**Background**

A surveying company flies its own aircraft over quarries, power lines and building sites. Its crews of one or two drive to the site, map it with a laser scanner, and mend the aircraft at their own cost. They need a foldable hexacopter drone that one person can carry, set up and keep working.

**Goals**

- Fly for 40 minutes with the 1.2 kg scanner set, on 1,000 W on average.
- Carry other payloads of up to 2.5 kg.
- Survey at 10 m/s in winds of up to 12 m/s.
- Fold, with the scanner set on, into a case of 600 × 550 × 550 mm inside.
- Unfold, change batteries, change payloads and read out the data without tools.
- Know its heading beside steel that upsets a compass.
- Keep the scanner and its inertial unit aligned with each other.
- Survive a level touchdown at 2 m/s at full mass. Parked on flat ground, the payload stays at least 100 mm clear.
- Let the crew replace a broken blade or arm with hand tools.

**Constraints**

- Take-off mass is at most 8.65 kg, batteries and payload included.
- The company's chargers are for 21.6 V lithium batteries.
- It works from −20 to 55 °C.
- The company's scanner is 60 × 65 × 89 mm high and weighs 0.5 kg. It is held by four M3 threads in its top, 48 × 51 mm apart.
- 100 aircraft a year. This is a premium product: hours in the air and cheap repairs count for more than the purchase price.
- The maker is a small aircraft firm with machining, sheet metal, printing and assembly in house. It has suppliers for castings, mouldings, composites, extrusions, springs, electronics, textiles and surface treatment.

The designer's answer:

**What the flight and the landing ask**

At 8.65 kg the aircraft weighs 85 N, so each rotor hovers at 14 N. Flying 10 m/s into 12 m/s of wind with 0.1 m² of drag area costs about 30 N, and total thrust rises to 90 N. I size each rotor for 30 N, 180 N in all, which leaves half for gusts and control. The largest payload at 2 g pulls 50 N. A 2 m/s touchdown brings 17 J.

**Decisions**

1. **Rotors of 432 mm, with the side pair upside down.**
   - Ideal hover power at this size is about 530 W, so 1,000 W allows for 53% overall efficiency.
   - The side motors stand 450 mm from the centre. They hang under their pods, which leaves the pod tops free for two satellite antennas 890 mm apart. Antennas on the 176 mm wide body would give a far shorter baseline for heading.
   - The diagonal arms lie 12 mm outboard of the centre. This opens the gap between the two front discs from 18 to about 39 mm.

2. **Direct-drive motors, 340 rpm/V.**
   - Peak torque is 0.7 N·m at 5,800 rpm. By the square of speed, hover at 3,950 rpm needs 0.32 N·m, against 0.45 rated.
   - At 0.028 N·m/A the peak draws about 25 A. The controllers are rated at 40 A.

3. **Arms that fold down.**
   - Folded sideways by a quarter turn, the diagonal arms would make the aircraft about 700 mm wide. Turned further they meet the side arms, and turned inward they cross each other.
   - Folded down about a pin 203 mm out, the pods hang beside the payload and end 117 mm above the floor.
   - A one-piece propeller set across its folded arm would bring the length to about 640 mm. So each blade turns on a pivot 22 mm from the rotor axis and stows along the arm.

4. **A hinge that thrust closes.**
   - Full thrust gives 30 N × 247 mm = 7.4 N·m. The 4 mm pin lies 6 mm below the tube axis, so thrust presses the stop faces above it together. Even on a 10 mm lever that is 740 N, or 30 MPa in the pin in double shear.
   - A hand-turned M24 × 1.5 sleeve jams against a collar and takes out the play. A quick lever would be faster, but adds a catch that can be left half shut. The price is 11 turns an arm.
   - A polyurethane plug rubs on the knuckle, so a released arm sinks instead of dropping.

5. **Carbon tube between metal ends.** The arms are 18 × 1 mm tube. At the outer clamp face 30 N × 354 mm gives 49 MPa; such tube bears 600.

6. **Two thin plates in place of one thick one.**
   - The 2 mm centre plates stand 24 mm apart, with the arm clamps and power board between them. At each arm root, two clamps 22 mm apart turn the thrust into a couple of about 490 N.
   - Carbon laminate would be lighter, but aluminium takes pressed-in nuts and carries the radio's heat away.

7. **Two equal battery packs, left and right of a spine.**
   - Two times 17.4 Ah at 21.6 V is 752 Wh. One large pack would be heavy to handle and could not be halved for a heavy payload.
   - Each pack slides in from the rear on a dovetail rail and is caught by its own latch. A door with a thumb screw is the second hold.

8. **Legs that give.**
   - With 600 N on each of two legs, 17 J needs about 29 mm of travel. A stiff frame giving 10 mm would see about 3,500 N.
   - Each leg is one 20 × 1 mm carbon strut, 26° from upright. At its socket it sees 263 N × 280 mm, about 275 MPa in bending. The 4 mm belly plate bends with it.

9. **A soft payload mount that releases by hand.**
   - Eight gel bushes give 48 N/mm together. With the mount's own mass, the scanner set bounces at about 30 Hz and 2.5 kg at 21 Hz, both well under the 66 Hz of a hovering rotor. They are squeezed by 2 mm, so all stay pressed up to 96 N.
   - Four studs slide into keyholes, and one knob bolts the payload. One stud is out of line, so it fits only one way round.
   - Scanner and inertial unit each sit on two dowels under the same 8 mm frame.

**How the pieces are made at 100 a year**

- Plates: routed aluminium sheet, with windows where no load runs. The lower and belly plates are 7075, the others 6061.
- Clamps, pods, hubs, leg joints and payload frame: milled. Hinge halves: turned, then milled, in 7075.
- Covers, battery cases and dock: printed in PA12, which needs no moulds for large shapes in small numbers.
- Blades: moulded in glass-filled nylon, because there are 1,200 a year plus spares and their shape must repeat.
- Logger tray: laser-cut and bent. Skid caps and port cover: moulded EPDM.
- Bought: motors, controllers, cells, carbon tube, plugs, antennas, avionics, sensors and gel bushes.

**Wires through a folding arm**

Supply and signal wires pass over the hinge pin in soft 8.4 mm liners. A core 12 mm above the pin needs 19 mm more length when folded; a coil in the outer tube stores 39 mm. The plugs have removable contacts, so a harness comes out without cutting.

**Assembly and service**

1. Press the nuts into the lower plate; fit posts, nose blocks and rod antennas.
2. Stack the clamps and upper plate loosely. Build each arm aside, slide it in, fit its root screw and tighten.
3. Lower in the power board, plug in the arms, and close the hatch with the avionics deck.
4. Add the shell, then the belly with legs and dock, then nose and lid.
5. Test motor order and direction before fitting the propellers.
6. Hang the payload mount and payload, and slide in the packs.

A blade comes off with its hub's two pivot screws. For an arm, take off the lid and deck, free the inner plug (on a side arm also the antenna cable), loosen four clamp screws and remove the root screw from the battery bay.

**Check against the brief**

- *40 minutes at 1,000 W:* 752 Wh gives 45 minutes on paper; to be tested. The 40 minutes take 667 Wh, or 89%; whether cold or aged cells give it must be worked out.
- *8.65 kg:* about 8.6 kg estimated with both packs and the scanner set; to be weighed. There is almost no reserve.
- *2.5 kg payload:* missed with both packs, at about 9.9 kg. It flies on one pack at about 8.35 kg, for some 20 minutes. That pack's 80 A, good for 10 s, then give about 1.5 times the weight in thrust, and the centre of mass lies 10 mm to one side. Full thrust would draw about 156 A, and if the only pack cuts out the aircraft falls. So on one pack the flight controller must be set to hold the draw to 80 A for 10 s and 50 A beyond that. It must start to land when the pack sags to 20 V, where the 950 W of hover take 47.5 A; at 19 V they alone would take 50 A. Whether the 20 minutes last until then, and whether the rest is enough to come down on, is to be tested. As the limit costs thrust in gusts, the wind allowed must be worked out and tested before any flight on one pack is released; the model has neither the current limit nor this wind limit yet.
- *Wind:* thrust suffices on paper; to be tested.
- *Case:* met, at about 544 × 465 × 476 mm folded against 600 × 550 × 550. Carrying by one person is to be tried.
- *No tools:* met for arms, packs, payload and data. The logger's card and USB socket lie behind a rubber cover.
- *Heading and sensor alignment:* to be tested. The four M3 screws fit the scanner; the two dowel holes aren't in the brief, so the company must be asked whether it has or allows them.
- *Touchdown at 2 m/s:* not met yet on dry concrete, where the skid caps grip; to be tested after the changes named here. I estimate up to 450 MPa in the belly plate against a yield of 500, a thin margin. If the skid caps grip instead of sliding, the skids are loaded harder too. EPDM on dry concrete exceeds a friction of tan 26° = 0.49, so the legs can't spread and the load nears the stiff frame's: the caps need a sliding sole. At 1,200 N the aircraft stops at 14 g, and the scanner set then pulls about 170 N, more than the 96 N up to which the gel bushes all stay pressed; 2.5 kg on the lighter one-pack aircraft pulls about 360 N. The mount needs stops for that, and the plate's stress at its windows must be worked out before release.
- *Payload clearance:* met, about 120 mm under the lowest screw heads against 100.
- *−20 to 55 °C:* to be tested, the radio at rest in the heat first.
- *Repairs with hand tools:* met, with 1.5 and 2 mm hex keys.
- *21.6 V:* met, six cells of 3.6 V in series. A charging lead isn't in the model yet; the company must name its charger's plug. *100 a year:* the processes suit it. *Price and repairs:* not costed.
- *Folding order:* the blades must be stowed first, because a side hub left along its arm meets the leg strut. The model keeps this order, and the manual gives it to the crew: sleeve back, hub square to the arm, blades along it, then fold.

design.py (build123d, millimetres) builds the pieces and their assembly, and ends with product, the parts list, where each made piece names the folder of its shop programs. Its other words: bodies: what moves as one, the first standing still; joins: how the copies of a body hold; joints: a tree, each at 0 in the pose drawn; stops: copies that meet at the end of a range; cables: drawn only; order: each copy with the way it comes from, and how far; show: about six seconds of the product at work; limbs: a latch, tab or flap that bends as part of its piece; yearly: how many are made in a year; spec: the ratings, loads, sizes and flows of such a product; drives: what moves each axis; tools: tool points with their payload; balances: it walks, flies, swims or balances. Part 1 of 4:

FILE: design.py
"""The nose points to -y."""
import math

from build123d import *


# ---------------------------------------------------------------- main sizes
ARM_Z = 398  # arm plane above the floor
MOTOR_R, HINGE_R = 450, 203  # along each arm
ARM_SHIFT = 12  # the diagonal arms lie this far outboard of the centre
TUBE_D, STRUT_D, TUBE_WALL, SKID_WALL = 18, 20, 1, 1.5  # stock carbon tube
TUBE_BORE = TUBE_D - 2 * TUBE_WALL
# heading, shift, inverted, hand (1: counter-clockwise from above), angle of the blades
ARMS = [(0, 0, True, 1, 87), (60, -ARM_SHIFT, False, -1, -33), (120, ARM_SHIFT, False, 1, 24),
        (180, 0, True, -1, 65), (240, -ARM_SHIFT, False, 1, -14), (300, ARM_SHIFT, False, -1, -9)]
PITCH = {2: 0.4, 2.5: 0.45, 3: 0.5, 4: 0.7}  # ISO coarse threads
CLEAR = {2: 2.4, 2.5: 2.9, 3: 3.2, 4: 4.3}
SINK_D, SMALL_BORE = 6.8, 4.4  # seats for ISO 10642 M3 and ISO 4762 M2
BUSH_FLANGE = 1  # of the cable bushes
WAVE_T = 0.5  # DIN 137 M4, pressed flat under the two knobs
LEAD_IN, SEAT_PLAY = 0.5, 0.1  # chamfer and clearance of the clamped tube seats

# ---------------------------------------------------------------- centre frame
PLATE_T, DECK = 2, 12  # centre plates lie DECK above and below the arm plane
BELLY_Z, BELLY_T = 297, 4
BELLY_TOP, LOWER_Z, UPPER_Z = BELLY_Z + BELLY_T, ARM_Z - DECK - PLATE_T, ARM_Z + DECK
CLAMP_AT, CLAMP_W, CLAMP_L, CLAMP_SCREW, CLAMP_GAP = (70, 92), 30, 8, 12, 0.6
STUB_FROM, ROOT_HOLE = 64, 2.55  # a screw in the inner clamp enters this hole in the stub
POST_D, POST_L, POST_THREAD = 8, LOWER_Z - BELLY_TOP, 9
POSTS = [(x, y) for y in (-66, -20, 30, 66) for x in (11.5, -11.5)]  # the middle four stand before and behind the legs
BOARD_L, BOARD_W, BOARD_R, BOARD_T, STANDOFF_H = 100, 84, 3, 1.6, 6
BOARD_HOLES = [(x, y) for x in (46, -46) for y in (38, -38)]
MOTOR_SOCKETS = [(37.5, 0, -90), (35, 24.5, 0), (-35, 24.5, 0), (-37.5, 0, 90), (-35, -24.5, 180), (35, -24.5, 180)]  # x, y, turn; each lies flat and faces its arm
MOTOR_POLES, SUPPLY_POLES, SUPPLY_Y = (-4.5, 0.5, 5.5), (-16.5, -5.5, 5.5, 16.5), -34  # plus, minus, signal; minus, plus, plus, minus
MOTOR_PLUG, PHASE_PLUG, SUPPLY_PLUG = (15, 5.4, 5, 11), (13, 5.4, 5, 11), (46, 10.4, 15, 20)  # width, thickness, length of the socket's base and of the plug
PLUG_NOSE, PLUG_WALL, PLUG_GRIP, MOTOR_PIN_HOLE, SUPPLY_PIN_HOLE = 6, 0.8, 0.04, 2, 3.8
CONTACT_D, PHASE_PITCH = 3.6, 3.2  # a harness is threaded with its bare crimp contacts, which then click into the housings
PLUGS = {"controller": (0, -2), "button": (-17, -2), "lamps": (16, -2), "radio": (-29, -10.6), "supply A": (-20.5, 36), "supply B": (0, 36), "payload": (20.5, 36)}
FC_Y, RECEIVER_AT, RADIO_AT, UNIT_PITCH = -48, (24, 16), (-24, 16), 40
UNIT_SCREWS = [(x, y + s * UNIT_PITCH / 2) for x, y in (RECEIVER_AT, RADIO_AT) for s in (1, -1)]
ROD_X, ROD_Y, SMA_HOLE, SMA_BARREL = 101, -12.5, 6.5, 7  # SMA bulkheads, ahead of the side arms
ROD_HOLES = [(ROD_X, ROD_Y), (-ROD_X, ROD_Y)]
LOWER_WAY, UPPER_WAY, WAY_L, WAY_W = (0, 50), (0, 54), 26, 12
LOWER_WINDOWS = [[(s * x, t * y) for x, y in window] for s in (1, -1) for t in (1, -1)
                 for window in ([(56, 21), (79, 21), (79, 64), (56, 30)], [(3, 74), (28, 74), (28, 83), (3, 83)])]  # they drain the shell, and let in the air that leaves by the louvres
CLAMP_WINDOW = (24, 10)  # between the two clamps of each arm
DECK_T, DECK_WAY, DECK_WAY_L, HEAT_PAD_T = 1.5, (0, -17), 54, 0.5
DECK_SCREWS, CLINCH_HOLE, HATCH_PLAY, HATCH_NOTCH = [(x, y) for x in (57, -57) for y in (28, -28)], 4.2, 2, (25, -72)
BELLY_SLOTS = [((s * x, y), length) for s in (1, -1) for x, y, length in ((68, -52, 50), (68, 58, 44))]
BELLY_WINDOWS = [[(s * x, y) for x, y in ((18, end), (62, end), (62, start), (48, start), (18, corner))]
                 for s in (1, -1) for start, corner, end in ((-40, -66, -95), (48, 72, 91))]  # under the packs; their slanted sides lead the legs' load to the posts
BELLY_POCKETS, BELLY_SKIN = [((s * 73, s * 85), ys) for s in (1, -1) for ys in ((-88, -25), (35, 80))] + [((-48, 48), (-107, -99))], 1.2  # from below
SOCKET_Y, SOCKET_HOLE, RANGER_Y, RANGER_PITCH = -80, 12.2, 82, 16  # M12 payload socket; downward rangefinder
CLIP_AT, CLIP_REACH, CLIP_W, CLIP_T, PAYLOAD_LEAD_D = (0, 46), 9, 8, 1, 5  # P-clip of the payload lead

# ---------------------------------------------------------------- covers (heights from the arm plane)
HALF_W, NOSE_BACK, WALL, NOTCH_W = 88, -103, 2, TUBE_D + 1.6
SHELL_TOP, LID_T, PAD_H = 24, 3, 3
LID_TOP = SHELL_TOP + LID_T
LID_HOLE = 2.6  # ISO 273 coarse for M2: lid and shell are printed apart, and their screws lie far from each other
REAR = [(HALF_W, 78), (61, 97), (35, 97), (35, 93)]
FRONT = [(33, -118), (83, -108), (HALF_W, -107)]
BOSS_X, BOSS_ROOT, BOSS_TIP, BOSS_HIGH, BOSS_LOW = 109, 30, 16, 22, 16
SHELL_PILLARS = [(s * x, y) for x, y in ((84, 45), (84, -45), (24, 87)) for s in (1, -1)]
SHELL_LUGS = [(s * x, y) for x, y in ((70, 83), (84, -94)) for s in (1, -1)]
NOSE_LUGS = [(61, -104), (-61, -104), (36, -93), (-36, -93), (0, -104)]
NOSE_SCREWS = [(s * 82, z) for z in (15.5, -90) for s in (1, -1)]
NOSE_SEAT = -106  # under the heads of the nose screws
BLOCK_X, BLOCK_W, BLOCK_L, BLOCK_HOLE, BLOCK_THREAD = 82, 8, 12, 8.5, 4  # two blocks under the lower plate take the middle nose screws
BLOCK_SCREWS = [(s * BLOCK_X, NOSE_BACK + BLOCK_HOLE) for s in (1, -1)]
WAIST_SCREWS = [(s * BLOCK_X, -DECK - PLATE_T - BLOCK_W / 2) for s in (1, -1)]
NOSE_OUTLINE = [(HALF_W, SHELL_TOP), (HALF_W, -21), (60, -36), (57, -74), (HALF_W, -81), (HALF_W, BELLY_TOP - ARM_Z)]
NOSE_FIELD = [(39, 10), (HALF_W, 10), (HALF_W, -10), (53, -33), (50, -82), (69, -87), (69, -91), (28, -91), (18, -79), (21, -13)]
NOSE_RELIEF, NOSE_WALL, LENS_GLUE = 2, 2, 0.12
LAMP_SLOTS = [[(39, 2), (49, 2), (70, -15.5), (68, -17.5), (48, -0.8), (39, -0.8)],
              [(36.5, -5.5), (40, -7), (48, -7), (61, -17.5), (59, -19.5), (47, -11), (38, -11)],
              [(34, -13), (40, -17), (49, -17), (52, -21), (39, -21), (34, -16.5)]]
EYE_X, EYE_Z, EYE_D, EYE_BACK, EYE_W = 5.5, -27, 10, -118, 26
EMBLEM_Y, EMBLEM_W, EMBLEM_TOP = -50, 64, 37
MAST_Y, MAST_TOP, SPINE_W, SPINE_TOP = 40, 53, 22, 32
LOUVRE_Y, LOUVRE_X = 12, 54.5
LID_POCKETS = [((35, 79), (-86, -24), 1), ((14, 44), (-14, 16), 1), ((23, 44), (19, 76), 1), ((47, 79), (49, 76), 1), ((64, 79), (-70, 55), 2.2),
               ((0, 9), (-14, 21), 6), ((0, 9), (59, 78), 5), ((0, 9), (-98, -85), 5)]  # x, y, depth, on each side of its underside
COMB_PITCH, COMB_RIB, COMB_DEPTH = 5.6, 1, 0.5
GNSS_D, GNSS_H, GNSS_CIRCLE = 36, 25, 22
GNSS_HOLES = [(GNSS_CIRCLE / 2 * math.cos(a), GNSS_CIRCLE / 2 * math.sin(a)) for a in map(math.radians, (90, 210, 330))]

# ---------------------------------------------------------------- batteries
PACK_W, PACK_H, PACK_L, PACK_WALL, PACK_X, CAP_T = 72, 74, 182, 1.6, 54, 4
PACK_Z = BELLY_TOP + PACK_H / 2
PACK_SCREWS = [(x * 32.5, z * 33.5) for x in (1, -1) for z in (1, -1)]
CELL_D, CELL_PITCH, CELL_L = 21.4, 21.6, 71  # 21700 cells in holders
GROOVE_DEPTH, GROOVE_MOUTH, GROOVE_WALL = 2.4, 4.8, 1.2  # its lower flank is undercut at 45 degrees: it hooks on the rail, and only upright
PLUG_Z, PLUG_NOSE_W, PLUG_NOSE_H, PLUG_PLAY, SOCKET_SCREW_X = -25, 18, 12, 0.3, 13.5  # one pack fits either bay
PEG_X, PEG_D, PEG_L, PEG_PLAY = 22, 8, 14, 0.25  # the dock's pegs enter the cap before the contacts meet
GRIP_W, GRIP_H, GRIP_T, GRIP_Z, GRIP_DEPTH, PACK_END, PACK_BOSS = 46, 25, 2, 11, 3.5, 3, 5
CELLS_Y = PACK_L / 2 - PACK_END - PACK_BOSS
GRIP_SCREWS = [(x, GRIP_Z + z) for x in (19, -19) for z in (9, -9)]
GRIP_WINDOW, STRAP_W, STRAP_T, STRAP_LOOP, STRAP_BEAD = (30, 11), 10, 1, 20, 2.5
RECESS, RECESS_Z, RECESS_DEPTH, DOOR_PLAY = (30, 8), -8, 3, 0.6  # under the grip; it takes the door's tongue
DOOR_Y, DOOR_Z, DOOR_T, DOOR_SCREW_L = PACK_L / 2 + 3, PACK_Z + RECESS_Z, 4, 12
DOCK_T, DOOR_GAP, DOCK_SCREWS = 5, 1, [(77.5, -96), (-77.5, -96), (0, 56)]
BAY_PLAY, SPINE_T, SPINE_H, SPINE_TIES = 0.3, 2, 54, (-43, 5, 44)
SPINE_X = PACK_X - PACK_W / 2 - BAY_PLAY
LATCH_ROOT, LATCH_PIVOT, LATCH_END, LATCH_Z, LATCH_HOOK, LATCH_SWING = 61, 67, 104, (1.5, 16.5), 3, 7.5  # a thumb presses its end inward

# ---------------------------------------------------------------- arm hinge (x from the joint face)
SOCKET_D, SOCKET_BORE, SOCKET_FLOOR = 20, TUBE_D + 0.15, 10
FORK_L, TONGUE_L, KNUCKLE_D = 43, 33, 22.2
LOCK_THREAD, LOCK_PITCH, THREAD_FROM, LOCK_TRAVEL = 24, 1.5, -8.2, 16.5
PIN_D, PIN_BORE, PIN_L, PIN_Z, PIN_MOUTH = 4, 4.03, 14, -6, 4.6  # a hardened dowel slips into both halves; it is bonded in the fork, and the sleeve shuts it in
LUG_R, SLOT_W, TONGUE_W, TONGUE_R, NOSE_BACKSET = 4.6, 7.1, 6.9, 4.2, 0.2  # folded, the tongue's flat underside lies on the slot's floor
# A polyurethane plug in that floor presses the knuckle with about 150 N. Its 0.5 N m of friction takes the 0.8 J of an arm that is let go
BRAKE_D, BRAKE_L, BRAKE_SEAT, BRAKE_Z = 6, 4.6, 4, -5.5
RELIEF_DEPTH, RELIEF_TOP, RELIEF_R, EDGE_BREAK, FLAT_FROM, FLAT_Z = 6.3, -0.2, 1.2, 0.4, -5.2, -11  # a flat keeps the fork's thread off that stop
COLLAR_X, COLLAR_D, COLLAR_T, LAND_D, LAND_PLAY = 8.3, 27, 1.5, 24.2, 0.08  # the sleeve butts on the collar, between two close lands
WAY_D, WAY_Z, LINER_BORE = 10, 3.5, 8.4  # the wires pass over the pin in two soft liners
SLEEVE_D, SLEEVE_L, LIP_L, LIP_BORE, MOUTH_L = 27.5, 24, 4, SOCKET_D + LAND_PLAY, 2.5
RING_GROOVE_D, RING_GROOVE_W = 21.7, 1.5  # for an O-ring 20 x 1
RELIEF_D, RELIEF_L = 24.3, 3  # behind the sleeve's thread
FLUTE_D, FLUTE_DEPTH = 6.35, 0.35
FLUTE_R = (SLEEVE_D + FLUTE_D) / 2 - FLUTE_DEPTH
FLUTES = [group + step for group in (90, 210, 330) for step in (-21, -7, 7, 21)]
RIVET_D, RIVET_HOLE, TONGUE_RIVET_X, FORK_RIVET_X = 2, 2.05, 29, -38  # ISO 8746 drive pins; the tubes are drilled for them as they are fitted

# ---------------------------------------------------------------- pod, motor and propeller (from the motor axis)
POD_IN, POD_OUT, POD_W, POD_H, POD_CORNER, POD_SHOULDER = -39, 28, 40, 21, 10, 5
POD_WALL, POD_FLOOR, COVER_T, COVER_DISH = 1.8, 2, 4, 3
NECK_END, NECK_D, NECK_BORE, NECK_STOP, NECK_WAY = -63, 20.5, TUBE_D + SEAT_PLAY, -37, 14
EAR_W, EAR_T, EAR_L, SLIT_W, SLIT_END, POD_RIVET_X = 33, 8, 7, 1, -43, -51
EAR_SCREWS = [(NECK_END + EAR_L / 2, s * 13.5) for s in (1, -1)]
COVER_SCREWS = [(x, s * 15) for x in (-31, 19) for s in (1, -1)]
COVER_THREAD, COVER_BORE = 7, 2
VENT_X, VENT_W, VENT_DEPTH = [x - 3.8 * k for x in (9, -10.5) for k in range(4)], 2, POD_WALL + 0.3
VENTS = [(x, (-1) ** k * z - 1, length) for k, x in enumerate(VENT_X) for z, length in ((2.5, 6.5), (-4, 3.5))]
MOTOR_D, MOTOR_H, MOTOR_CIRCLE, SHAFT_D, PHASE_X = 52, 24, 25, 5, -18
MOTOR_SCREWS = [(MOTOR_CIRCLE / 2 * math.cos(a), MOTOR_CIRCLE / 2 * math.sin(a)) for a in map(math.radians, range(45, 360, 90))]
BEARING_Z, SLOTS, MAGNETS = (2.5, 14), 24, 28
ESC_X, COAX_AT, PHASE_L, PHASE_W = -4, (-28.5, 0), 18, 10  # the motor's plug passes the slot with its bush in
ESC_SIZE, ESC_LEAD_Y, ESC_PHASE_Y = (32, 35, 8), 4, -11.1
SEAT_X, SEAT_BASE, SEAT_H, SEAT_COLLAR, SEAT_SCREW_Z = -5, 8, 23.5, 1.5, 6
HUB_Z = POD_H / 2 + MOTOR_H
PIVOT_R, HUB_SCREW_R, HUB_W, HUB_T, HUB_TOP_T, HUB_POST_D = 22, 8, 13, 4, 2.5, 5
HUB_PILOT, PIVOT_SEAT, POST_SEAT_D, POST_SEAT, HUB_CHAMFER = SHAFT_D + 0.02, 0.5, HUB_POST_D + 0.1, 0.5, 0.3
ROOT_D, ROOT_T, WASHER_T = 16, 5.5, 0.5
RUBBER_T, RUBBER_GAP = 2, 1.6  # a rubber washer, squeezed to 60 N, gives the blade 0.09 N m of friction
HUB_GAP = ROOT_T + 2 * WASHER_T + RUBBER_GAP
HUB_POST_H = HUB_GAP + POST_SEAT  # the screw draws the upper plate tight on the post
BLADE_Z = HUB_Z + HUB_T + WASHER_T + ROOT_T / 2
# 17 inch blade, from its pivot: x, leading edge (y, z), trailing edge (y, z), thickness above and below the chord. Its weight lies level with its root
BLADE_NECK = [(3, 6.9, 0, -6.9, 0, 2.1, 2.1), (9, 7.6, 0.3, -7.8, -0.2, 2.2, 2.2), (16, 8.8, 1.8, -10.8, -1.4, 2.4, 1.9),
              (24, 11, 3.6, -17, -4.4, 2.5, 1.1), (32, 12.5, 4.6, -23, -8.5, 2.6, 0.3)]
BLADE_SPAN = [BLADE_NECK[-1], (55, 13.5, 4.5, -21.5, -7.3, 2.5, 0.2), (82, 12.5, 3.6, -19, -5.6, 2.2, 0.2), (108, 11, 2.6, -16.4, -4.4, 1.9, 0.2),
              (134, 9.5, 1.6, -13.8, -3.6, 1.5, 0.2), (160, 8, 0.7, -11.2, -3.1, 1.2, 0.2), (188, 6.4, -0.2, -8.4, -2.7, 0.9, 0.2)]
BLADE_TIP = [BLADE_SPAN[-1], (191.5, 5.6, 0.4, -8.1, -1.6, 0.9, 0.2), (194, 3.6, 2.4, -7.6, 1, 0.9, 0.2)]
BLADE_RANGE = {False: (-131, 134), True: (-131, 131)}  # of a counter-clockwise blade on an upright and an inverted motor
BLADE_LAND = 0.9  # blunt edges

# ---------------------------------------------------------------- landing gear (z along the strut)
SKID_X, SKID_Y, SKID_L, SPLAY = 204, 5, 300, 26
SKID_CAP_D, SKID_CAP_L, SKID_CAP_END, SKID_CAP_BORE = 26, 23, 4, TUBE_D - 0.5
SKID_Z = SKID_CAP_D / 2
LEG_L = (BELLY_Z - SKID_Z) / math.cos(math.radians(SPLAY))
LEG_X = SKID_X - LEG_L * math.sin(math.radians(SPLAY))
LEG_BOSS_D, LEG_BORE, RIB_T, RIB_FILLET = 24, STRUT_D + SEAT_PLAY, 8, 3.3
LEG_SOCKET_L, LEG_SOCKET_ROOT, LEG_SOCKET_STOP, LEG_SLIT_END, LEG_EAR = 36, 12, 8, -13, (16, -27)
FLANGE_IN, FLANGE_OUT, FLANGE_W, FLANGE_T = -20, 16, 42, 5
FLANGE_SCREWS = [(x, s * 16.5) for x in (-14, 10) for s in (1, -1)]
TEE_H, TEE_SHOULDER, TEE_STOP, TEE_L, TEE_SLEEVE_D = 42, 13.5, 11, 39, 22
TEE_SCREWS = [(s * 16, z) for z in (36, 17.5) for s in (1, -1)]
LEG_RIVET_Z, TEE_RIVET_Z, SKID_RIVETS = -24, 27, (16, -16)  # drive pins clock the strut and centre the skid

# ---------------------------------------------------------------- payload and its mount
# The gel bushes are 10 high when free and all stay pressed up to 96 N. On them the LiDAR bounces at 30 Hz and the largest payload at 21 Hz
DAMPER_Z, DAMPER_HOLE, BUSH_D, BUSH_H = 243, 8, 14, 8
DAMPERS = [(s * x, y) for x, y in ((20, -58), (40, 12)) for s in (1, -1)]
DAMPER_SLOTS = [(s * 42, y + k) for s in (1, -1) for y in (-61, 28) for k in (-7, 0, 7)]
HANGER_D, HANGER_FLANGE_D, HANGER_FLANGE_T, SPIGOT_D = 7, 12, 1.5, 5
HANGER_L, SPIGOT_L = BELLY_Z - DAMPER_Z - PLATE_T - BUSH_H, PLATE_T + 2 * BUSH_H
SENSOR_Z, SENSOR_H, SENSOR_W, SENSOR_FRONT, SENSOR_MID, SENSOR_REAR, SCANNER_W = 124, 89, 93, -85, -20, 48, 60
FRAME_Z, FRAME_T, CARRIER_T = SENSOR_Z + SENSOR_H, 8, 3
FRAME_TOP, FRAME_GAP = FRAME_Z + FRAME_T, 1.2  # the payload rises by this much to slide out of its seats
CARRIER_Z = FRAME_TOP + FRAME_GAP
RED_POST_D, RED_POST_L = 6, DAMPER_Z - CARRIER_Z - CARRIER_T
RED_POSTS = [(0, -70), (40, -17), (-40, -17), (0, 34)]
STUDS = [(41, -50), (-41, -50), (41, 20), (-41, 14)]  # one is out of line, so the payload goes on only one way round
STUD_NECK, STUD_HEAD, STUD_HEAD_T, STUD_THREAD, STUD_SEAT, KEY_TRAVEL = 4.5, 8, 1.3, 6, 7, 8  # 90 degree cones in countersunk seats
STUD_GRIP, KEY_W = FRAME_GAP + CARRIER_T + (STUD_HEAD - STUD_SEAT) / 2, STUD_NECK + 0.5
PAD_AT, PAD_L, PAD_W, PAD_T, PAD_SEAT = (0, -20), 60, 9, 6, 3  # a sponge strip, squeezed by 30%, presses the cones home with about 20 N
CARRIER_WINDOWS = [[(s * 7, y0), (s * 32, y0), (s * 32, y1), (s * 7, y1)] for s in (1, -1) for y0, y1 in ((-79, -36), (-12, 34))]
KNOB_AT, KNOB_D, KNOB_L, BRACKET_T = (76, -68), 11, 8, 8
KNOB_TIP_D, KNOB_TIP, KNOB_RELIEF, KNOB_HOLE = 3, 13.5, 1.5, 3.4  # its plain tip bolts the payload to the bracket
FRAME_POCKETS = [((-35, 1), (-79, -26), 0), ((13, 35), (-73, -32), 0), ((-37, -25), (-14, 43), 1.5), ((-15, 37), (-14, 43), 1.5)]  # x, y, floor
LEAD_D = 8  # ways of the sensors' leads
BRACKET_SCREWS = [(43, -76), (43, -67)]
CAMERA_W, CAMERA_WALL, LENS_HOLE, SIDE_T, TRAY_T, TRAY_BEND = SENSOR_W - SCANNER_W - 0.5, 2, 25, 6, 1.52, 2
CAMERA_X, SCANNER_X, FRONT_Y = (SENSOR_W - CAMERA_W) / 2, (SCANNER_W - SENSOR_W) / 2, (SENSOR_FRONT + SENSOR_MID) / 2
SIDE_X, SIDE_L, SIDE_H = (SENSOR_W - SIDE_T) / 2, SENSOR_REAR - SENSOR_MID - TRAY_T - 0.5, SENSOR_H - TRAY_T
SIDE_Y, SIDE_HOLES, SIDE_THREAD = SENSOR_REAR - TRAY_T - SIDE_L / 2, (-24, 24), 6
SIDE_WALL, SIDE_SLOT_W = 2, 4
SIDE_SLOTS = [(8.5 * k, z, length) for k in range(-3, 4) for z, length in (((44.5, 63),) if abs(k) > 1 else ((21, 16), (70, 12)))]
PORT_W, PORT_H, PORT_Z, PORT_RIM, PORT_COVER_T, PORT_GRIP, PORT_LIP = 22, 24, 46.5, 2, 1.2, 0.1, 0.5  # the covered window before the logger's card and USB socket
SCANNER_SCREWS = [(-41, -79), (-41, -28), (7, -79), (7, -28)]
CAMERA_SCREWS = [(CAMERA_X, -79), (CAMERA_X, -26)]
SIDE_SCREWS = [(s * SIDE_X, SIDE_Y + y) for s in (1, -1) for y in SIDE_HOLES]
LOGGER_AT, LOGGER_SIZE, LOGGER_PITCH = (24, SIDE_Y), (32, 56, 62), 30
TRAY_SCREWS = [(LOGGER_AT[0], SIDE_Y + s * LOGGER_PITCH / 2) for s in (1, -1)]
INLET_Z = 76.5  # the payload's own M12 socket, in the tray's back
IMU_AT, IMU_SIZE, IMU_PITCH, IMU_DOWEL_PITCH = (-20, SIDE_Y), (36, 44, 24), 20, 36  # it hangs on the frame that carries the scanner
IMU_SCREWS, IMU_DOWELS = ([(IMU_AT[0], SIDE_Y + s * pitch / 2) for s in (1, -1)] for pitch in (IMU_PITCH, IMU_DOWEL_PITCH))
SCANNER_DOWELS = [(-41, -68), (7, -40)]  # two dowels each keep scanner and inertial unit in line
FRAME_SCREWS = SCANNER_SCREWS + CAMERA_SCREWS + SIDE_SCREWS + IMU_SCREWS
DOWEL_D, DOWEL_L, DOWEL_SEAT, DOWEL_HOLE, DOWEL_PROUD = 3, 8, 2.98, 3.02, 3

# ---------------------------------------------------------------- modelling helpers
UP, DOWN, PLUS_X, MINUS_X, PLUS_Y, MINUS_Y = (0, 0, 1), (0, 0, -1), (1, 0, 0), (-1, 0, 0), (0, 1, 0), (0, -1, 0)
STANDING = (Align.CENTER, Align.CENTER, Align.MIN)
CUT, KEEP = Mode.SUBTRACT, Mode.INTERSECT


def both(half):
    """A closed outline from its +x half."""
    return [*half, *[(-x, y) for x, y in reversed(half) if x]]


def flipped(points, side):
    return [(side * x, y) for x, y in points]


def outline(points, radius=0, inset=0):
    with BuildSketch(mode=Mode.PRIVATE) as s:
        area = sum(a[0] * b[1] - a[1] * b[0] for a, b in zip(points, [*points[1:], points[0]]))
        Polygon(*(points if area > 0 else points[::-1]), align=None)
        if inset:
            offset(amount=-inset, kind=Kind.INTERSECTION)
        if radius:
            fillet(s.vertices(), radius)
    return s.sketch


def slab(sketch, start, end, mode=Mode.ADD, plane=Plane.XY):
    """Extrudes a sketch or outline between two offsets of a plane (the offset of Plane.XZ is -y)."""
    sketch = outline(sketch) if isinstance(sketch, list) else sketch
    extrude(plane.offset(start) * sketch, end - start, dir=plane.z_dir, mode=mode)


def brick(xs, ys, zs, mode=Mode.ADD):
    with Locations((min(xs), min(ys), min(zs))):
        Box(*(abs(b - a) for a, b in (xs, ys, zs)), align=Align.MIN, mode=mode)


def pegs(starts, way, d, length, mode=Mode.ADD):
    with Locations(*[Plane(start, z_dir=way).location for start in starts]):
        Cylinder(d / 2, length, align=STANDING, mode=mode)


def holes(starts, way, d, depth):
    pegs(starts, way, d, depth, CUT)


def tapped(starts, way, size, depth):
    """Blind threads, drilled three pitches deeper."""
    holes(starts, way, size, depth)
    holes(starts, way, size - PITCH[size], depth + 3 * PITCH[size])


def countersunk(starts, way, depth):
    """Seats for ISO 10642 M3."""
    holes(starts, way, CLEAR[3], depth)
    with Locations(*[Plane(start, z_dir=way).location for start in starts]):
        Cone(SINK_D / 2, CLEAR[3] / 2, (SINK_D - CLEAR[3]) / 2, align=STANDING, mode=CUT)


def lead_in(starts, way, d, size=LEAD_IN):
    """A 45 degree chamfer at the mouth of a bore."""
    with Locations(*[Plane(start, z_dir=way).location for start in starts]):
        Cone(d / 2 + size, d / 2 - size, 2 * size, align=STANDING, mode=CUT)


def turned(profile, axis=Axis.Z, mode=Mode.ADD):
    """Revolves (radius, place along the axis) about z or x."""
    points = profile if axis == Axis.Z else [(along, r) for r, along in profile]
    revolve(Plane.XZ * outline(points), axis, mode=mode)


def level(points, z):
    return [(x, y, z) for x, y in points]


def slots(places, length, width, angle=0):
    with BuildSketch(mode=Mode.PRIVATE) as s:
        with Locations(*places):
            SlotOverall(length, width, rotation=angle)
    return s.sketch


def keyed(width, high):
    """The outline of a plug: two bevelled corners let it in only one way round."""
    bevel = high / 4
    return outline(both([(width / 2, -high / 2), (width / 2, high / 2 - bevel), (width / 2 - bevel, high / 2)]))


def panel(xs, ys, radius):
    return outline([(xs[0], ys[0]), (xs[1], ys[0]), (xs[1], ys[1]), (xs[0], ys[1])], radius)


def ribbed_round(d, span, thick, radius, one_side=False):
    """A round boss with a rib along x, blended as an end mill leaves it."""
    with BuildSketch(mode=Mode.PRIVATE) as s:
        Circle(d / 2)
        Rectangle(span, thick, align=(Align.MIN if one_side else Align.CENTER, Align.CENTER))
        fillet([v for v in s.vertices() if abs(math.hypot(v.X, v.Y) - d / 2) < 0.01 and abs(v.Y) > 0.1], radius)
    return s.sketch


def blended(points, radii):
    """An outline whose numbered corners are rounded: {corner: radius}."""
    with BuildSketch(mode=Mode.PRIVATE) as s:
        add(outline(points))
        for corner, radius in radii.items():
            fillet(s.vertices().sort_by_distance((*points[corner], 0))[0], radius)
    return s.sketch


ARM_PLACES = [Pos(0, 0, ARM_Z) * Rot(0, 0, heading) * Pos(0, shift, 0) for heading, shift, *_ in ARMS]
CLAMP_HOLES = [tuple((arm * Pos(x, s * CLAMP_SCREW, 0)).position)[:2] for arm in ARM_PLACES for x in CLAMP_AT for s in (1, -1)]
ROOT_HOLES = [tuple((arm * Pos(CLAMP_AT[0], 0, 0)).position)[:2] for arm in ARM_PLACES]
LEG_HOLES = [(s * (LEG_X + x), SKID_Y + y) for s in (1, -1) for x, y in FLANGE_SCREWS]
CLAMP_WINDOWS = [(tuple((arm * Pos(sum(CLAMP_AT) / 2, 0, 0)).position)[:2], heading + 90) for arm, (heading, *_) in zip(ARM_PLACES, ARMS)]
RANGER_HOLES = [(s * RANGER_PITCH / 2, RANGER_Y) for s in (1, -1)]
SHELL_PLAN = both([(HALF_W, NOSE_BACK), *REAR])
BOSS_PLAN = [(HALF_W, -BOSS_ROOT), (BOSS_X, -BOSS_TIP), (BOSS_X, BOSS_TIP), (HALF_W, BOSS_ROOT)]


# ---------------------------------------------------------------- centre frame
def make_lower_plate():
    """Carries the clamps, the power board and the shell; the battery leads rise through its front notch"""
    with BuildPart() as p:
        slab(outline(both([(22, -88), (22, NOSE_BACK), (HALF_W, NOSE_BACK), *BOSS_PLAN, *REAR[:2], (35, 93)]), 2), 0, PLATE_T)
        holes(level(POSTS, 0), UP, CLEAR[3], PLATE_T)
        holes(level(CLAMP_HOLES + BOARD_HOLES, 0), UP, CLINCH_HOLE, PLATE_T)
        holes(level(ROOT_HOLES, 0), UP, CLEAR[2.5], PLATE_T)
        holes(level(SHELL_PILLARS + BLOCK_SCREWS, 0), UP, CLEAR[2], PLATE_T)
        holes(level(ROD_HOLES, 0), UP, SMA_HOLE, PLATE_T)
        slab(slots([LOWER_WAY], WAY_L, WAY_W), 0, PLATE_T, CUT)
        for window in LOWER_WINDOWS:
            slab(outline(window, 3.5), 0, PLATE_T, CUT)
        for place, angle in CLAMP_WINDOWS:
            slab(slots([place], *CLAMP_WINDOW, angle), 0, PLATE_T, CUT)
    return p.part


def make_upper_plate():
    """Ties the clamps together; unplugged, the power board lifts out through its hatch"""
    half = [(44, -89), (77, -70), (77, -22), (98, -17), (98, 17), (77, 22), (77, 70), (44, 89), (32, 81), (10, 81), (10, 68)]
    with BuildPart() as p:
        slab(outline(both(half), 3), 0, PLATE_T)
        holes(level(CLAMP_HOLES, 0), UP, CLEAR[3], PLATE_T)
        holes(level(DECK_SCREWS, 0), UP, CLINCH_HOLE, PLATE_T)
        w, h = BOARD_L / 2 + HATCH_PLAY, BOARD_W / 2 + HATCH_PLAY
        slab(outline(both([HATCH_NOTCH, (HATCH_NOTCH[0], -h), (w, -h), (w, h)]), BOARD_R + HATCH_PLAY), 0, PLATE_T, CUT)
        slab(slots([UPPER_WAY], WAY_L, WAY_W), 0, PLATE_T, CUT)
        for place, angle in CLAMP_WINDOWS:
            slab(slots([place], *CLAMP_WINDOW, angle), 0, PLATE_T, CUT)
    return p.part


def make_avionics_deck():
    """Closes the hatch and comes off with controller, receiver and radio on it. It leads the radio's heat into the upper plate"""
    with BuildPart() as p:
        slab(outline(both([(28, -76), (28, -47), (50, -43), (62, -34), (62, 34), (49, 45)]), 3), 0, DECK_T)
        holes(level(DECK_SCREWS, 0), UP, CLEAR[3], DECK_T)
        holes(level(UNIT_SCREWS, 0), UP, CLEAR[2.5], DECK_T)
        slab(slots([DECK_WAY], DECK_WAY_L, WAY_W), 0, DECK_T, CUT)
    return p.part


def make_belly_plate():
    with BuildPart() as p:
        slab(outline(both([(30, -114), (HALF_W, NOSE_BACK - 1), (HALF_W, 84), (74, 98)]), 3), 0, BELLY_T)
        for place, length in BELLY_SLOTS:
            slab(slots([place], length, 5, 90), 0, BELLY_T, CUT)
        for window in BELLY_WINDOWS:
            slab(outline(window, 8), 0, BELLY_T, CUT)
        for xs, ys in BELLY_POCKETS:
            slab(panel(xs, ys, 3.5), 0, BELLY_T - BELLY_SKIN, CUT)
        holes([(*CLIP_AT, 0)], UP, 3, BELLY_T)
        holes(level(POSTS + DOCK_SCREWS, 0), UP, CLEAR[3], BELLY_T)
        holes(level(RANGER_HOLES, 0), UP, CLEAR[2.5], BELLY_T)
        holes([(0, SOCKET_Y, 0)], UP, SOCKET_HOLE, BELLY_T)
        holes([(0, RANGER_Y, 0)], UP, LEAD_D, BELLY_T)
        countersunk(level(LEG_HOLES + DAMPERS, BELLY_T), DOWN, BELLY_T)
    return p.part


def make_root_clamp():
    """Half of a tube clamp; the stub slides in along x"""
    with BuildPart() as p:
        brick((-CLAMP_L / 2, CLAMP_L / 2), (-CLAMP_W / 2, CLAMP_W / 2), (CLAMP_GAP / 2, DECK))
        holes([(-CLAMP_L / 2, 0, 0)], PLUS_X, TUBE_D, CLAMP_L)
        lead_in([(CLAMP_L / 2, 0, 0)], MINUS_X, TUBE_D)
        holes([(0, CLAMP_SCREW, 0), (0, -CLAMP_SCREW, 0)], UP, CLEAR[3], DECK)
        holes([(0, 0, 0)], UP, 2.5, DECK)
    return p.part


def post_profile(d, length):
    return [(0, 0), (d / 2 - 0.3, 0), (d / 2, 0.3), (d / 2, length - 0.3), (d / 2 - 0.3, length), (0, length)]


def make_post():
    with BuildPart() as p:
        turned(post_profile(POST_D, POST_L))
        tapped([(0, 0, 0)], UP, 3, POST_THREAD)
        tapped([(0, 0, POST_L)], DOWN, 3, POST_THREAD)
    return p.part


def make_power_board():
    with BuildPart() as p:
        with BuildSketch():
            RectangleRounded(BOARD_L, BOARD_W, BOARD_R)
            with Locations(*BOARD_HOLES):
                Circle(CLEAR[3] / 2, mode=CUT)
            with Locations(*[(x, SUPPLY_Y) for x in SUPPLY_POLES]):
                Circle(SUPPLY_PIN_HOLE / 2, mode=CUT)
            with Locations(*[Pos(x, y) * Rot(0, 0, turn) * Pos(pole, 0) for x, y, turn in MOTOR_SOCKETS for pole in MOTOR_POLES[:2]]):
                Circle(MOTOR_PIN_HOLE / 2, mode=CUT)
        extrude(amount=BOARD_T)
    return p.part


# ---------------------------------------------------------------- covers
def make_shell():
    """The band round the centre plates. It drops over the arms, and the nose closes its front."""
    with BuildPart() as p:
        slab(SHELL_PLAN, -DECK, SHELL_TOP)
        slab(outline(both([(HALF_W, NOSE_BACK - 10), *REAR]), inset=WALL), -DECK, SHELL_TOP, CUT)
        for s in (1, -1):
            for inset, mode in ((0, Mode.ADD), (WALL, CUT)):  # hollow boss round each side arm
                root, tip, x0, x1 = BOSS_ROOT - 1.2 * inset, BOSS_TIP - 0.6 * inset, HALF_W - 2 * inset, BOSS_X - inset
                ends = [(x0, root, BOSS_HIGH), (HALF_W + 0.01 * inset, root, BOSS_HIGH), (x1, tip, BOSS_LOW)][not inset:]
                loft([Plane.YZ.offset(s * x) * outline(both([(y, -DECK - inset), (y, top - inset)])) for x, y, top in ends], ruled=True, mode=mode)
            roof = Plane((s * HALF_W, 0, BOSS_HIGH), x_dir=(0, 1, 0), z_dir=(s * (BOSS_HIGH - BOSS_LOW), 0, BOSS_X - HALF_W))
            for side in (1, -1):  # chevron grooves in its roof
                for k in range(4):
                    y, reach = 1.5 + 5 * k, 17 - 2.5 * max(k - 1, 0) ** 2
                    groove = [(y + 8, 2), (y + 9.5, 2), (y + 9.5 - reach / 2, 2 + reach), (y + 8 - reach / 2, 2 + reach)]
                    slab([(side * (a - 0.5), -s * b) for a, b in groove], -0.6, 1, CUT, roof)
            for y0, y1 in ((-96, -35), (35, 74)):  # ribbed side panels
                for z in (-8, -4, 0, 7, 11, 15):
                    brick((s * (HALF_W - 0.8), s * HALF_W), (y0, y1), (z, z + 2.6), CUT)
            brick((s * 78, s * (HALF_W - 1)), (NOSE_BACK, -90), (11, SHELL_TOP))  # takes a nose screw
        for (x, y), foot in [*((at, -DECK) for at in SHELL_PILLARS), *((at, 17) for at in SHELL_LUGS[:2])]:
            pegs([(x, y, foot)], UP, 6.4, SHELL_TOP - foot)
            if abs(x) < 80:
                brick((x - 2, x + 2), (y, y + 5.5), (foot, SHELL_TOP))
        holes(level(SHELL_PILLARS + SHELL_LUGS, SHELL_TOP), DOWN, 3, 5)  # M2 inserts
        holes(level(SHELL_PILLARS, -DECK), UP, 3, 5)
        holes([(x, NOSE_BACK, z) for x, z in NOSE_SCREWS[:2]], PLUS_Y, 3, 5)
        for arm in ARM_PLACES:
            notch = Plane(Pos(0, 0, -ARM_Z) * arm * Plane.YZ.location)
            slab(slots([(0, -10)], NOTCH_W + 20, NOTCH_W, 90), 98, 150, CUT, notch)
        holes([(0, 88, 0)], PLUS_Y, 7.2, 10)  # arming button
    return p.part


def nose_plan(back):
    """All that lies behind the nose's front faces, moved back."""
    return both([*[(x, y + back) for x, y in FRONT], (HALF_W, -80)])


def nose_skin(front, back, shape):
    """A layer of the nose between two depths, within a shape seen from the front."""
    with BuildPart(mode=Mode.PRIVATE) as layer:
        slab(outline(nose_plan(front)) - outline(nose_plan(back)), -110, 40)
        slab(shape, 70, 140, KEEP, Plane.XZ)
    return layer.part

def make_nose():
    keel = [(BELLY_TOP - ARM_Z, 26, 24, -118.5), (-79, 17, 10, -121.5), (-11, 20, 11, -125), (21, 38, 35, -118.5)]  # z, half widths, front
    hollows = [[(-77, 14, 9, -119.5), (-40, 16, 9.5, -121.3)], [(-13, 17, 10, -122), (16, 32, 29, -116.6)]]  # behind the keel
    with BuildPart() as p:
        slab(both([*FRONT, (HALF_W, NOSE_BACK)]), -110, 40)
        slab(both(NOSE_OUTLINE), 90, 130, KEEP, Plane.XZ)
        loft([Plane.XY.offset(z) * outline(both([(tip, y), (root, -116.5), (root, -115)])) for z, root, tip, y in keel], ruled=True)
        add(nose_skin(NOSE_RELIEF + NOSE_WALL, 20, outline(both([(76, 17), (76, -22), (57.5, -34.5), (54.5, -76), (76, -83), (76, -95)]))), mode=CUT)
        for hollow in hollows:
            loft([Plane.XY.offset(z) * outline(both([(tip, y), (root, -115), (root, -113)])) for z, root, tip, y in hollow], ruled=True, mode=CUT)
        for s in (1, -1):
            add(nose_skin(-1, NOSE_RELIEF, flipped(NOSE_FIELD, s)), mode=CUT)
            for slot in LAMP_SLOTS:
                slab(flipped(slot, s), 100, 130, CUT, Plane.XZ)
            slab(slots([(s * 39, -88.5)], 15, 2), 100, 130, CUT, Plane.XZ)
        brow = Plane((0, keel[2][3], keel[2][0]), x_dir=PLUS_X, z_dir=(0, keel[2][0] - keel[3][0], keel[3][3] - keel[2][3]))
        triangle = [(0, 3), (17, 24), (-17, 24)]
        slab(outline(triangle) - outline(triangle, inset=1.2), -0.8, 1, CUT, brow)
        for k in range(5):  # chin grille
            brick((-9 - 2.4 * k, 9 + 2.4 * k), (-125, -119.8 + 0.5 * k), (-83 - 2.8 * k, -81.6 - 2.8 * k), CUT)
        brick((-EYE_W / 2 - 0.3, EYE_W / 2 + 0.3), (EYE_BACK, -110), (EYE_Z - 11, EYE_Z + 11), CUT)  # seat of the forward sensor
        holes([(s * EYE_X, EYE_BACK, EYE_Z) for s in (1, -1)], MINUS_Y, EYE_D, 10)
        slab(both([(66, -106), (66, -100), (41, -89), (30, -89), (8, -100)]), 17, SHELL_TOP)  # ledge for the lid screws
        holes(level(NOSE_LUGS, SHELL_TOP), DOWN, 3, 5)
        holes([(x, NOSE_BACK, z) for x, z in NOSE_SCREWS + WAIST_SCREWS], MINUS_Y, CLEAR[2], 10)
        holes([(x, NOSE_SEAT, z) for x, z in NOSE_SCREWS + WAIST_SCREWS], MINUS_Y, 4.8, 10)
        for arm, s in zip(ARM_PLACES[4:], (-1, 1)):  # notches round the front arms, open to the side
            notch = Plane(Pos(0, 0, -ARM_Z) * arm * Plane.YZ.location)
            slab(slots([(s * 10, 0)], NOTCH_W + 20, NOTCH_W), 110, 160, CUT, notch)
    return p.part


def make_nose_block():
    with BuildPart() as p:
        brick((-BLOCK_W / 2, BLOCK_W / 2), (0, BLOCK_L), (-BLOCK_W / 2, BLOCK_W / 2))
        tapped([(0, 0, 0)], PLUS_Y, 2, BLOCK_THREAD)
        holes([(0, BLOCK_HOLE, BLOCK_W / 2)], DOWN, 2, BLOCK_W)
    return p.part


def make_lamp_lens(side=1):
    """A plate behind the nose's wall, with three bars that fill its slots."""
    back = NOSE_RELIEF + NOSE_WALL + LENS_GLUE
    with BuildPart() as p:
        add(nose_skin(back, back + 1.2, [(33.5, 4), (51, 4), (71, -14), (71, -19.5), (53, -23), (33.5, -23)]))
        for slot in LAMP_SLOTS:
            add(nose_skin(NOSE_RELIEF - 0.3, back + 0.5, outline(slot, inset=0.2)))
        if side < 0:
            mirror(about=Plane.YZ, mode=Mode.REPLACE)
    return p.part


def make_lamp_lens_left():
    return make_lamp_lens(-1)


LOUVRE_PLAN = [(7.5, -33), (7.5, 33), (-7.5, 25), (-7.5, -25)]


def honeycomb(screws):
    """Centres of the cells that lie in the lid's two low fields."""
    fields = [(14, 30, -114, -86), (35, 59, -83, -24), (35, 44, -24, 48), (14, 35, -15, 16), (24, 35, 16, 62), (35, 59, 48, 68), (19, 49, 62, 75), (14, 32, 75, 90)]
    grid = [(14.2 + i * COMB_PITCH * math.sqrt(3) / 2, (k + i % 2 / 2) * COMB_PITCH) for i in range(10) for k in range(-21, 17)]
    return [(s * x, y) for x, y in grid for s in (1, -1)
            if any(x0 <= x <= x1 and y0 <= y <= y1 for x0, x1, y0, y1 in fields) and all(math.dist((x, y), at) > 6 for at in screws)]


def make_lid():
    """z = 0 is the arm plane."""
    front_pad = [(HALF_W, -73), *FRONT[::-1], (33, -96.5), (39, -96.5), (40, -91), (62, -86), (62, -73)]
    front_panel = [(85, -76), (85, -98), (37, -109), (37, -99), (43, -98), (66, -90), (66, -76)]
    rear_pad = [(HALF_W, 58), *REAR[:3], (35, 78), (52, 78), (62, 71), (62, 58)]
    rear_panel = [(85, 61), (85, 76.5), (60, 93.5), (39, 93.5), (39, 82), (53, 82), (66, 73), (66, 61)]
    mast_pad = both([(SPINE_W / 2, 19), (21, 19), (21, 60), (SPINE_W / 2, 78)])
    louvres = [[(s * (LOUVRE_X + x), LOUVRE_Y + y) for x, y in LOUVRE_PLAN] for s in (1, -1)]
    screws = SHELL_PILLARS + SHELL_LUGS + NOSE_LUGS
    with BuildPart() as p:
        slab(both([*FRONT, *REAR]), SHELL_TOP, LID_TOP)
        for s in (1, -1):
            for pad, panel in ((front_pad, front_panel), (rear_pad, rear_panel)):
                slab(flipped(pad, s), LID_TOP, LID_TOP + PAD_H)
                slab(flipped(panel, s), LID_TOP + PAD_H - 1, LID_TOP + PAD_H, CUT)
            brick((s * 62, s * HALF_W), (-73, 58), (LID_TOP, LID_TOP + PAD_H - 1))
            for k in range(7):  # ribbed strip
                brick((s * (65.5 + 3 * k), s * (67 + 3 * k)), (-71, 56), (LID_TOP + 0.8, LID_TOP + PAD_H), CUT)
        slab([(-118, LID_TOP), (-118, SPINE_TOP - 2), (-82, SPINE_TOP), (78, SPINE_TOP), (93, LID_TOP + 1), (93, LID_TOP)], -SPINE_W / 2, SPINE_W / 2, plane=Plane.YZ)
        slab(mast_pad, LID_TOP, SPINE_TOP)
        for frame in louvres:
            slab(frame, LID_TOP, LID_TOP + 1.5)
            slab(outline(frame, inset=1.5), LID_TOP - 1, LID_TOP + 2, CUT)
            slab(outline(frame, inset=3), SHELL_TOP, LID_TOP, CUT)
        half = EMBLEM_W / 2
        brick((-half - 0.2, half + 0.2), (EMBLEM_Y - half - 0.2, EMBLEM_Y + half + 0.2), (LID_TOP, SPINE_TOP), CUT)
        brick((4 - half, half - 4), (EMBLEM_Y - half + 4, EMBLEM_Y + half - 4), (SHELL_TOP, LID_TOP), CUT)  # over the flight controller
        for (x0, x1), ys, depth in LID_POCKETS:
            for s in (1, -1):
                brick((s * x0, s * x1), ys, (SHELL_TOP, SHELL_TOP + depth), CUT)
        with BuildPart(mode=Mode.PRIVATE) as mast:
            turned([(0, LID_TOP), (19, LID_TOP), (19, 43), (20.5, 46), (20.5, 50), (GNSS_D / 2, MAST_TOP), (0, MAST_TOP)])
        add(Pos(0, MAST_Y) * mast.part)
        holes([(0, MAST_Y, SHELL_TOP)], UP, 33, MAST_TOP - SHELL_TOP - 3)
        holes([(0, MAST_Y, SHELL_TOP)], UP, 10, MAST_TOP)
        holes([(x, MAST_Y + y, SHELL_TOP) for x, y in GNSS_HOLES], UP, CLEAR[2.5], MAST_TOP)
        holes(level(screws, SHELL_TOP), UP, LID_HOLE, LID_T)
        holes(level(screws, LID_TOP), UP, 4.6, 6)
        cell = [((COMB_PITCH - COMB_RIB) / math.sqrt(3) * math.cos(a), (COMB_PITCH - COMB_RIB) / math.sqrt(3) * math.sin(a)) for a in map(math.radians, range(0, 360, 60))]
        add([Solid.extrude(Face(Wire.make_polygon([(x + u, y + v, LID_TOP) for u, v in cell])), (0, 0, -COMB_DEPTH)) for x, y in honeycomb(screws)], mode=CUT)
    return p.part


def make_louvre():
    """A rim with two fans of slanted slats."""
    with BuildPart() as p:
        for side in (1, -1):
            for k in range(5):
                y = 0.2 + 4.5 * k
                slab([(-5.8, side * (y - 0.2 * (k == 0))), (-5.8, side * (y + 2.2)), (5.8, side * (y + 9.2)), (5.8, side * (y + 7))], 0, 3.5)
        slab(outline(LOUVRE_PLAN, inset=1.7) - outline(LOUVRE_PLAN, inset=3), 0, 1.2)
    return p.part


def make_emblem_panel():
    with BuildPart() as p:
        Box(EMBLEM_W, EMBLEM_W, EMBLEM_TOP - LID_TOP, align=STANDING)
        chamfer(p.edges().group_by(Axis.Z)[-1], 0.6)
        Box(EMBLEM_W - 2 * WALL, EMBLEM_W - 2 * WALL, EMBLEM_TOP - LID_TOP - WALL, align=STANDING, mode=CUT)
    return p.part


# ---------------------------------------------------------------- batteries (origin in the middle of a pack)
def dovetail(side, face, start, end, less=0):
    """The groove in the pack's side at face, between two depths; narrowed by less, it is the rail."""
    top = GROOVE_MOUTH / 2 - less
    return flipped([(face - start, top), (face - end, top), (face - end, -top - end), (face - start, -top - start)], side)


def make_battery_case():
    w, h, end = PACK_W / 2, PACK_H / 2, PACK_L / 2
    with BuildPart() as p:
        slab(outline(both([(w, -h), (w, h)]), 2), -end, end - CAP_T, plane=Plane.XZ)
        with BuildSketch() as room:
            Rectangle(PACK_W - 2 * PACK_WALL, PACK_H - 2 * PACK_WALL)
            for s in (1, -1):  # ribs behind the grooves
                add(outline(dovetail(s, w, 0, GROOVE_DEPTH + GROOVE_WALL, -1.5 * GROOVE_WALL)), mode=CUT)
            with Locations(*PACK_SCREWS):
                Circle(3, mode=CUT)
        extrude(Plane.XZ.offset(PACK_END - end) * room.sketch.faces().sort_by(SortBy.AREA)[-1], PACK_L, mode=CUT)
        for s in (1, -1):
            slab(dovetail(s, w, 0, GROOVE_DEPTH), -end, end, CUT, Plane.XZ)
            slab(flipped([(25, 31), (31, 24), (31, -24), (24, -33), (21, -33), (25, -14)], s), -end, 1 - end, CUT, Plane.XZ)  # facets beside the grip
        with Locations((0, 2, h)), GridLocations(0, 11, 1, 15):  # ribbed top
            Box(PACK_W - 16, 5, 1.2, mode=CUT)
            Box(30, 1.5, 2 * PACK_WALL, mode=CUT)  # vents
        holes([(x, CAP_T - end, z) for x, z in PACK_SCREWS], PLUS_Y, 1.7, 9)
        slab(both([(13, 26), (17, h)]), -end, 1.5 - end, CUT, Plane.XZ)
        brick((-GRIP_W / 2 - 3, GRIP_W / 2 + 3), (CELLS_Y, end - PACK_END), (GRIP_Z - GRIP_H / 2 - 3, GRIP_Z + GRIP_H / 2 + 3))  # backs the grip
        brick((-RECESS[0] / 2 - WALL, RECESS[0] / 2 + WALL), (end - RECESS_DEPTH - WALL, end - PACK_END), (RECESS_Z - RECESS[1] / 2 - WALL, GRIP_Z))  # and the recess
        brick((-GRIP_W / 2 - 0.2, GRIP_W / 2 + 0.2), (end - GRIP_T, end), (GRIP_Z - GRIP_H / 2 - 0.2, GRIP_Z + GRIP_H / 2 + 0.2), CUT)
        brick((-15, 15), (end - GRIP_DEPTH, end), (GRIP_Z - 9, GRIP_Z + 9), CUT)
        bed = (GRIP_Z - STRAP_W / 2 - 0.3, GRIP_Z + STRAP_W / 2 + 0.3)
        for s in (1, -1):  # beds of the strap's ends
            brick((0, s * GRIP_W / 2), (end - GRIP_T - STRAP_T, end), bed, CUT)
            brick((s * (GRIP_W / 2 - STRAP_BEAD - 0.6), s * GRIP_W / 2), (end - GRIP_T - STRAP_BEAD - 0.3, end), bed, CUT)
        brick((-RECESS[0] / 2, RECESS[0] / 2), (end - RECESS_DEPTH, end), (RECESS_Z - RECESS[1] / 2, RECESS_Z + RECESS[1] / 2), CUT)
        holes([(x, end, z) for x, z in GRIP_SCREWS], MINUS_Y, 1.7, 7)
    return p.part


def make_battery_grip():
    """Clamps the two ends of the pull strap."""
    with BuildPart() as p:
        with BuildSketch(Plane.XZ):
            with Locations((0, GRIP_Z)):
                RectangleRounded(GRIP_W, GRIP_H, 2)
                RectangleRounded(*GRIP_WINDOW, 0.8, mode=CUT)
            with Locations(*GRIP_SCREWS):
                Circle(CLEAR[2] / 2, mode=CUT)
        extrude(amount=GRIP_T)
    return p.part


def make_battery_cap():
    """Carries the plug, and on each side of it a blind bore for a peg of the dock"""
    bores = [(s * PEG_X, 0, PLUG_Z) for s in (1, -1)]
    with BuildPart() as p:
        slab(outline(both([(PACK_W / 2, -PACK_H / 2), (PACK_W / 2, PACK_H / 2)]), 2), -CAP_T, 0, plane=Plane.XZ)
        brick((-28, 28), (WALL, CAP_T), (-12, 32), CUT)
        pegs(bores, PLUS_Y, PEG_D + 4, PEG_L + 2.5)
        holes(bores, PLUS_Y, PEG_D + 2 * PEG_PLAY, PEG_L + 1)
        lead_in(bores, PLUS_Y, PEG_D + 2 * PEG_PLAY, 1)
        for s in (1, -1):  # flared mouths of the grooves
            loft([Plane.XZ.offset(-y) * outline(dovetail(s, PACK_W / 2, -0.5, GROOVE_DEPTH + more / 2, -more)) for y, more in ((0, 1.5), (CAP_T, 0))], mode=CUT)
        brick((-11.1, 11.1), (0, CAP_T), (PLUG_Z - 8.1, PLUG_Z + 8.1), CUT)
        holes([(x, 0, z) for x, z in PACK_SCREWS], PLUS_Y, CLEAR[2], CAP_T)
        holes([(x, 0, z) for x, z in PACK_SCREWS], PLUS_Y, 4.6, 2)
    return p.part


def make_battery_dock():
    """Bulkhead with the sockets and pegs, and a spine with a dovetail rail and a spring latch for each pack; z = 0 is the belly's top"""
    front, rear, inner, mid = -PACK_L / 2, DOOR_Y - DOOR_GAP, SPINE_X - SPINE_T, PACK_H / 2
    catch, (low, high), plug = PACK_L / 2, LATCH_Z, mid + PLUG_Z
    with BuildPart() as p:
        slab(both([(HALF_W, 0), (HALF_W, 14), (64, 21), (54, 23), (54, 50), (SPINE_X, SPINE_H)]), -front, DOCK_T - front, plane=Plane.XZ)
        for s in (1, -1):
            x = s * PACK_X
            brick((s * 73, s * HALF_W), (NOSE_BACK, front), (0, 14))
            brick((s * inner, s * SPINE_X), (front, rear), (0, SPINE_H))
            slab(slots([(y, 17) for y in (-62, -12, 32)], 38, 22), s * (inner - 1), s * (SPINE_X + 1), CUT, Plane.YZ)
            rail = [(front, BAY_PLAY), (rear - 24, BAY_PLAY), (rear - 4, 1.7)]  # its rear end tapers, and draws the pack in against the spine
            loft([Plane.XZ.offset(-y) * Pos(x, mid) * outline(dovetail(-s, PACK_W / 2, -BAY_PLAY, GROOVE_DEPTH - BAY_PLAY, less)) for y, less in rail], ruled=True)
            for z in (low - 1.5, high):
                brick((s * inner, s * SPINE_X), (LATCH_ROOT, rear), (z, z + 1.5), CUT)
            hook = [(SPINE_X + LATCH_HOOK / 2, catch), (SPINE_X + LATCH_HOOK, catch + BAY_PLAY), (SPINE_X + LATCH_HOOK, catch + 2), (SPINE_X, LATCH_END - 2)]  # its tip slopes, to take up play
            slab(flipped([(inner, catch), *hook, (SPINE_X, LATCH_END), (inner, LATCH_END)], s), low, high)
            for side in (1, -1):
                with Locations(Plane((x + side * PEG_X, front, plug), z_dir=PLUS_Y).location):
                    add(make_stepped([(0, 0), (PEG_D / 2, 0), (PEG_D / 2, PEG_L - 5), (PEG_D / 2 - 2, PEG_L), (0, PEG_L)]))
            slab(Pos(x, plug) * keyed(PLUG_NOSE_W + 0.4, PLUG_NOSE_H + 0.4), -front, DOCK_T - front, CUT, Plane.XZ)
            holes([(x + side * SOCKET_SCREW_X, front, plug) for side in (1, -1)], MINUS_Y, 1.7, DOCK_T)
        for y in SPINE_TIES:
            brick((-inner, inner), (y - 1.5, y + 1.5), (SPINE_H - 10, SPINE_H - 2))
        brick((-inner, inner), (rear - 9, rear), (mid + RECESS_Z - 6, mid + RECESS_Z + 7))
        brick((-inner, inner), (DOCK_SCREWS[2][1] - 4, DOCK_SCREWS[2][1] + 4), (0, 8))
        holes([(0, rear, mid + RECESS_Z)], MINUS_Y, 5, 9)  # M4 insert
        holes(level(DOCK_SCREWS, 0), UP, 4, 6)  # M3 inserts
        holes([(x, NOSE_BACK, z + ARM_Z - BELLY_TOP) for x, z in NOSE_SCREWS[2:]], PLUS_Y, 3, 4)
    return p.part


def make_battery_door():
    """Its tongues enter the packs' recesses; drawn down on the dock, it bends and presses both packs home. The latches hold them if it comes loose"""
    with BuildPart() as p:
        slab(outline(both([(70, -8), (70, 8)]), 3), -DOOR_T, 0, plane=Plane.XZ)
        with BuildSketch(Plane.XZ), Locations((PACK_X, 0), (-PACK_X, 0)):
            RectangleRounded(*(size - DOOR_PLAY for size in RECESS), 2)
        extrude(amount=DOOR_Y - PACK_L / 2 + RECESS_DEPTH)
        for z in (-6, 6):
            brick((-60, 60), (DOOR_T, 2 * DOOR_T), (z - 1, z + 1))
        holes([(0, 0, 0)], PLUS_Y, CLEAR[4], DOOR_T)
        holes([(0, 0, 0)], PLUS_Y, 9, 1)  # for the washer that keeps the screw in the door
    return p.part


# ---------------------------------------------------------------- arms
STUB_L = HINGE_R - SOCKET_FLOOR - STUB_FROM
TUBE_FROM = HINGE_R + SOCKET_FLOOR
TUBE_L = MOTOR_R + NECK_STOP - BUSH_FLANGE - TUBE_FROM
STRUT_L = LEG_L - TEE_STOP - LEG_SOCKET_STOP
TUBE_RIVETS = [((HINGE_R + TONGUE_RIVET_X - TUBE_FROM, s * TUBE_D / 2, 0), (0, -s, 0)) for s in (1, -1)]
TUBE_RIVETS += [((MOTOR_R + POD_RIVET_X - TUBE_FROM, 0, s * TUBE_D / 2), (0, 0, -s)) for s in (1, -1)]
STUB_RIVETS = [((HINGE_R + FORK_RIVET_X - STUB_FROM, s * TUBE_D / 2, 0), (0, -s, 0)) for s in (1, -1)]
STUB_ROOT = (CLAMP_AT[0] - STUB_FROM, 0, -TUBE_D / 2)
STRUT_RIVETS = [((TEE_RIVET_Z - TEE_STOP, 0, -STRUT_D / 2), UP), ((LEG_L + LEG_RIVET_Z - TEE_STOP, -STRUT_D / 2, 0), PLUS_Y)]
SKID_HOLES = [((SKID_L / 2 + y, -TUBE_D / 2, 0), PLUS_Y) for y in SKID_RIVETS]


def tube(d, length, rivets, wall=TUBE_WALL):
    pegs([(0, 0, 0)], PLUS_X, d, length)
    holes([(0, 0, 0)], PLUS_X, d - 2 * wall, length)
    for at, way in rivets:
        holes([at], way, RIVET_HOLE, 3)
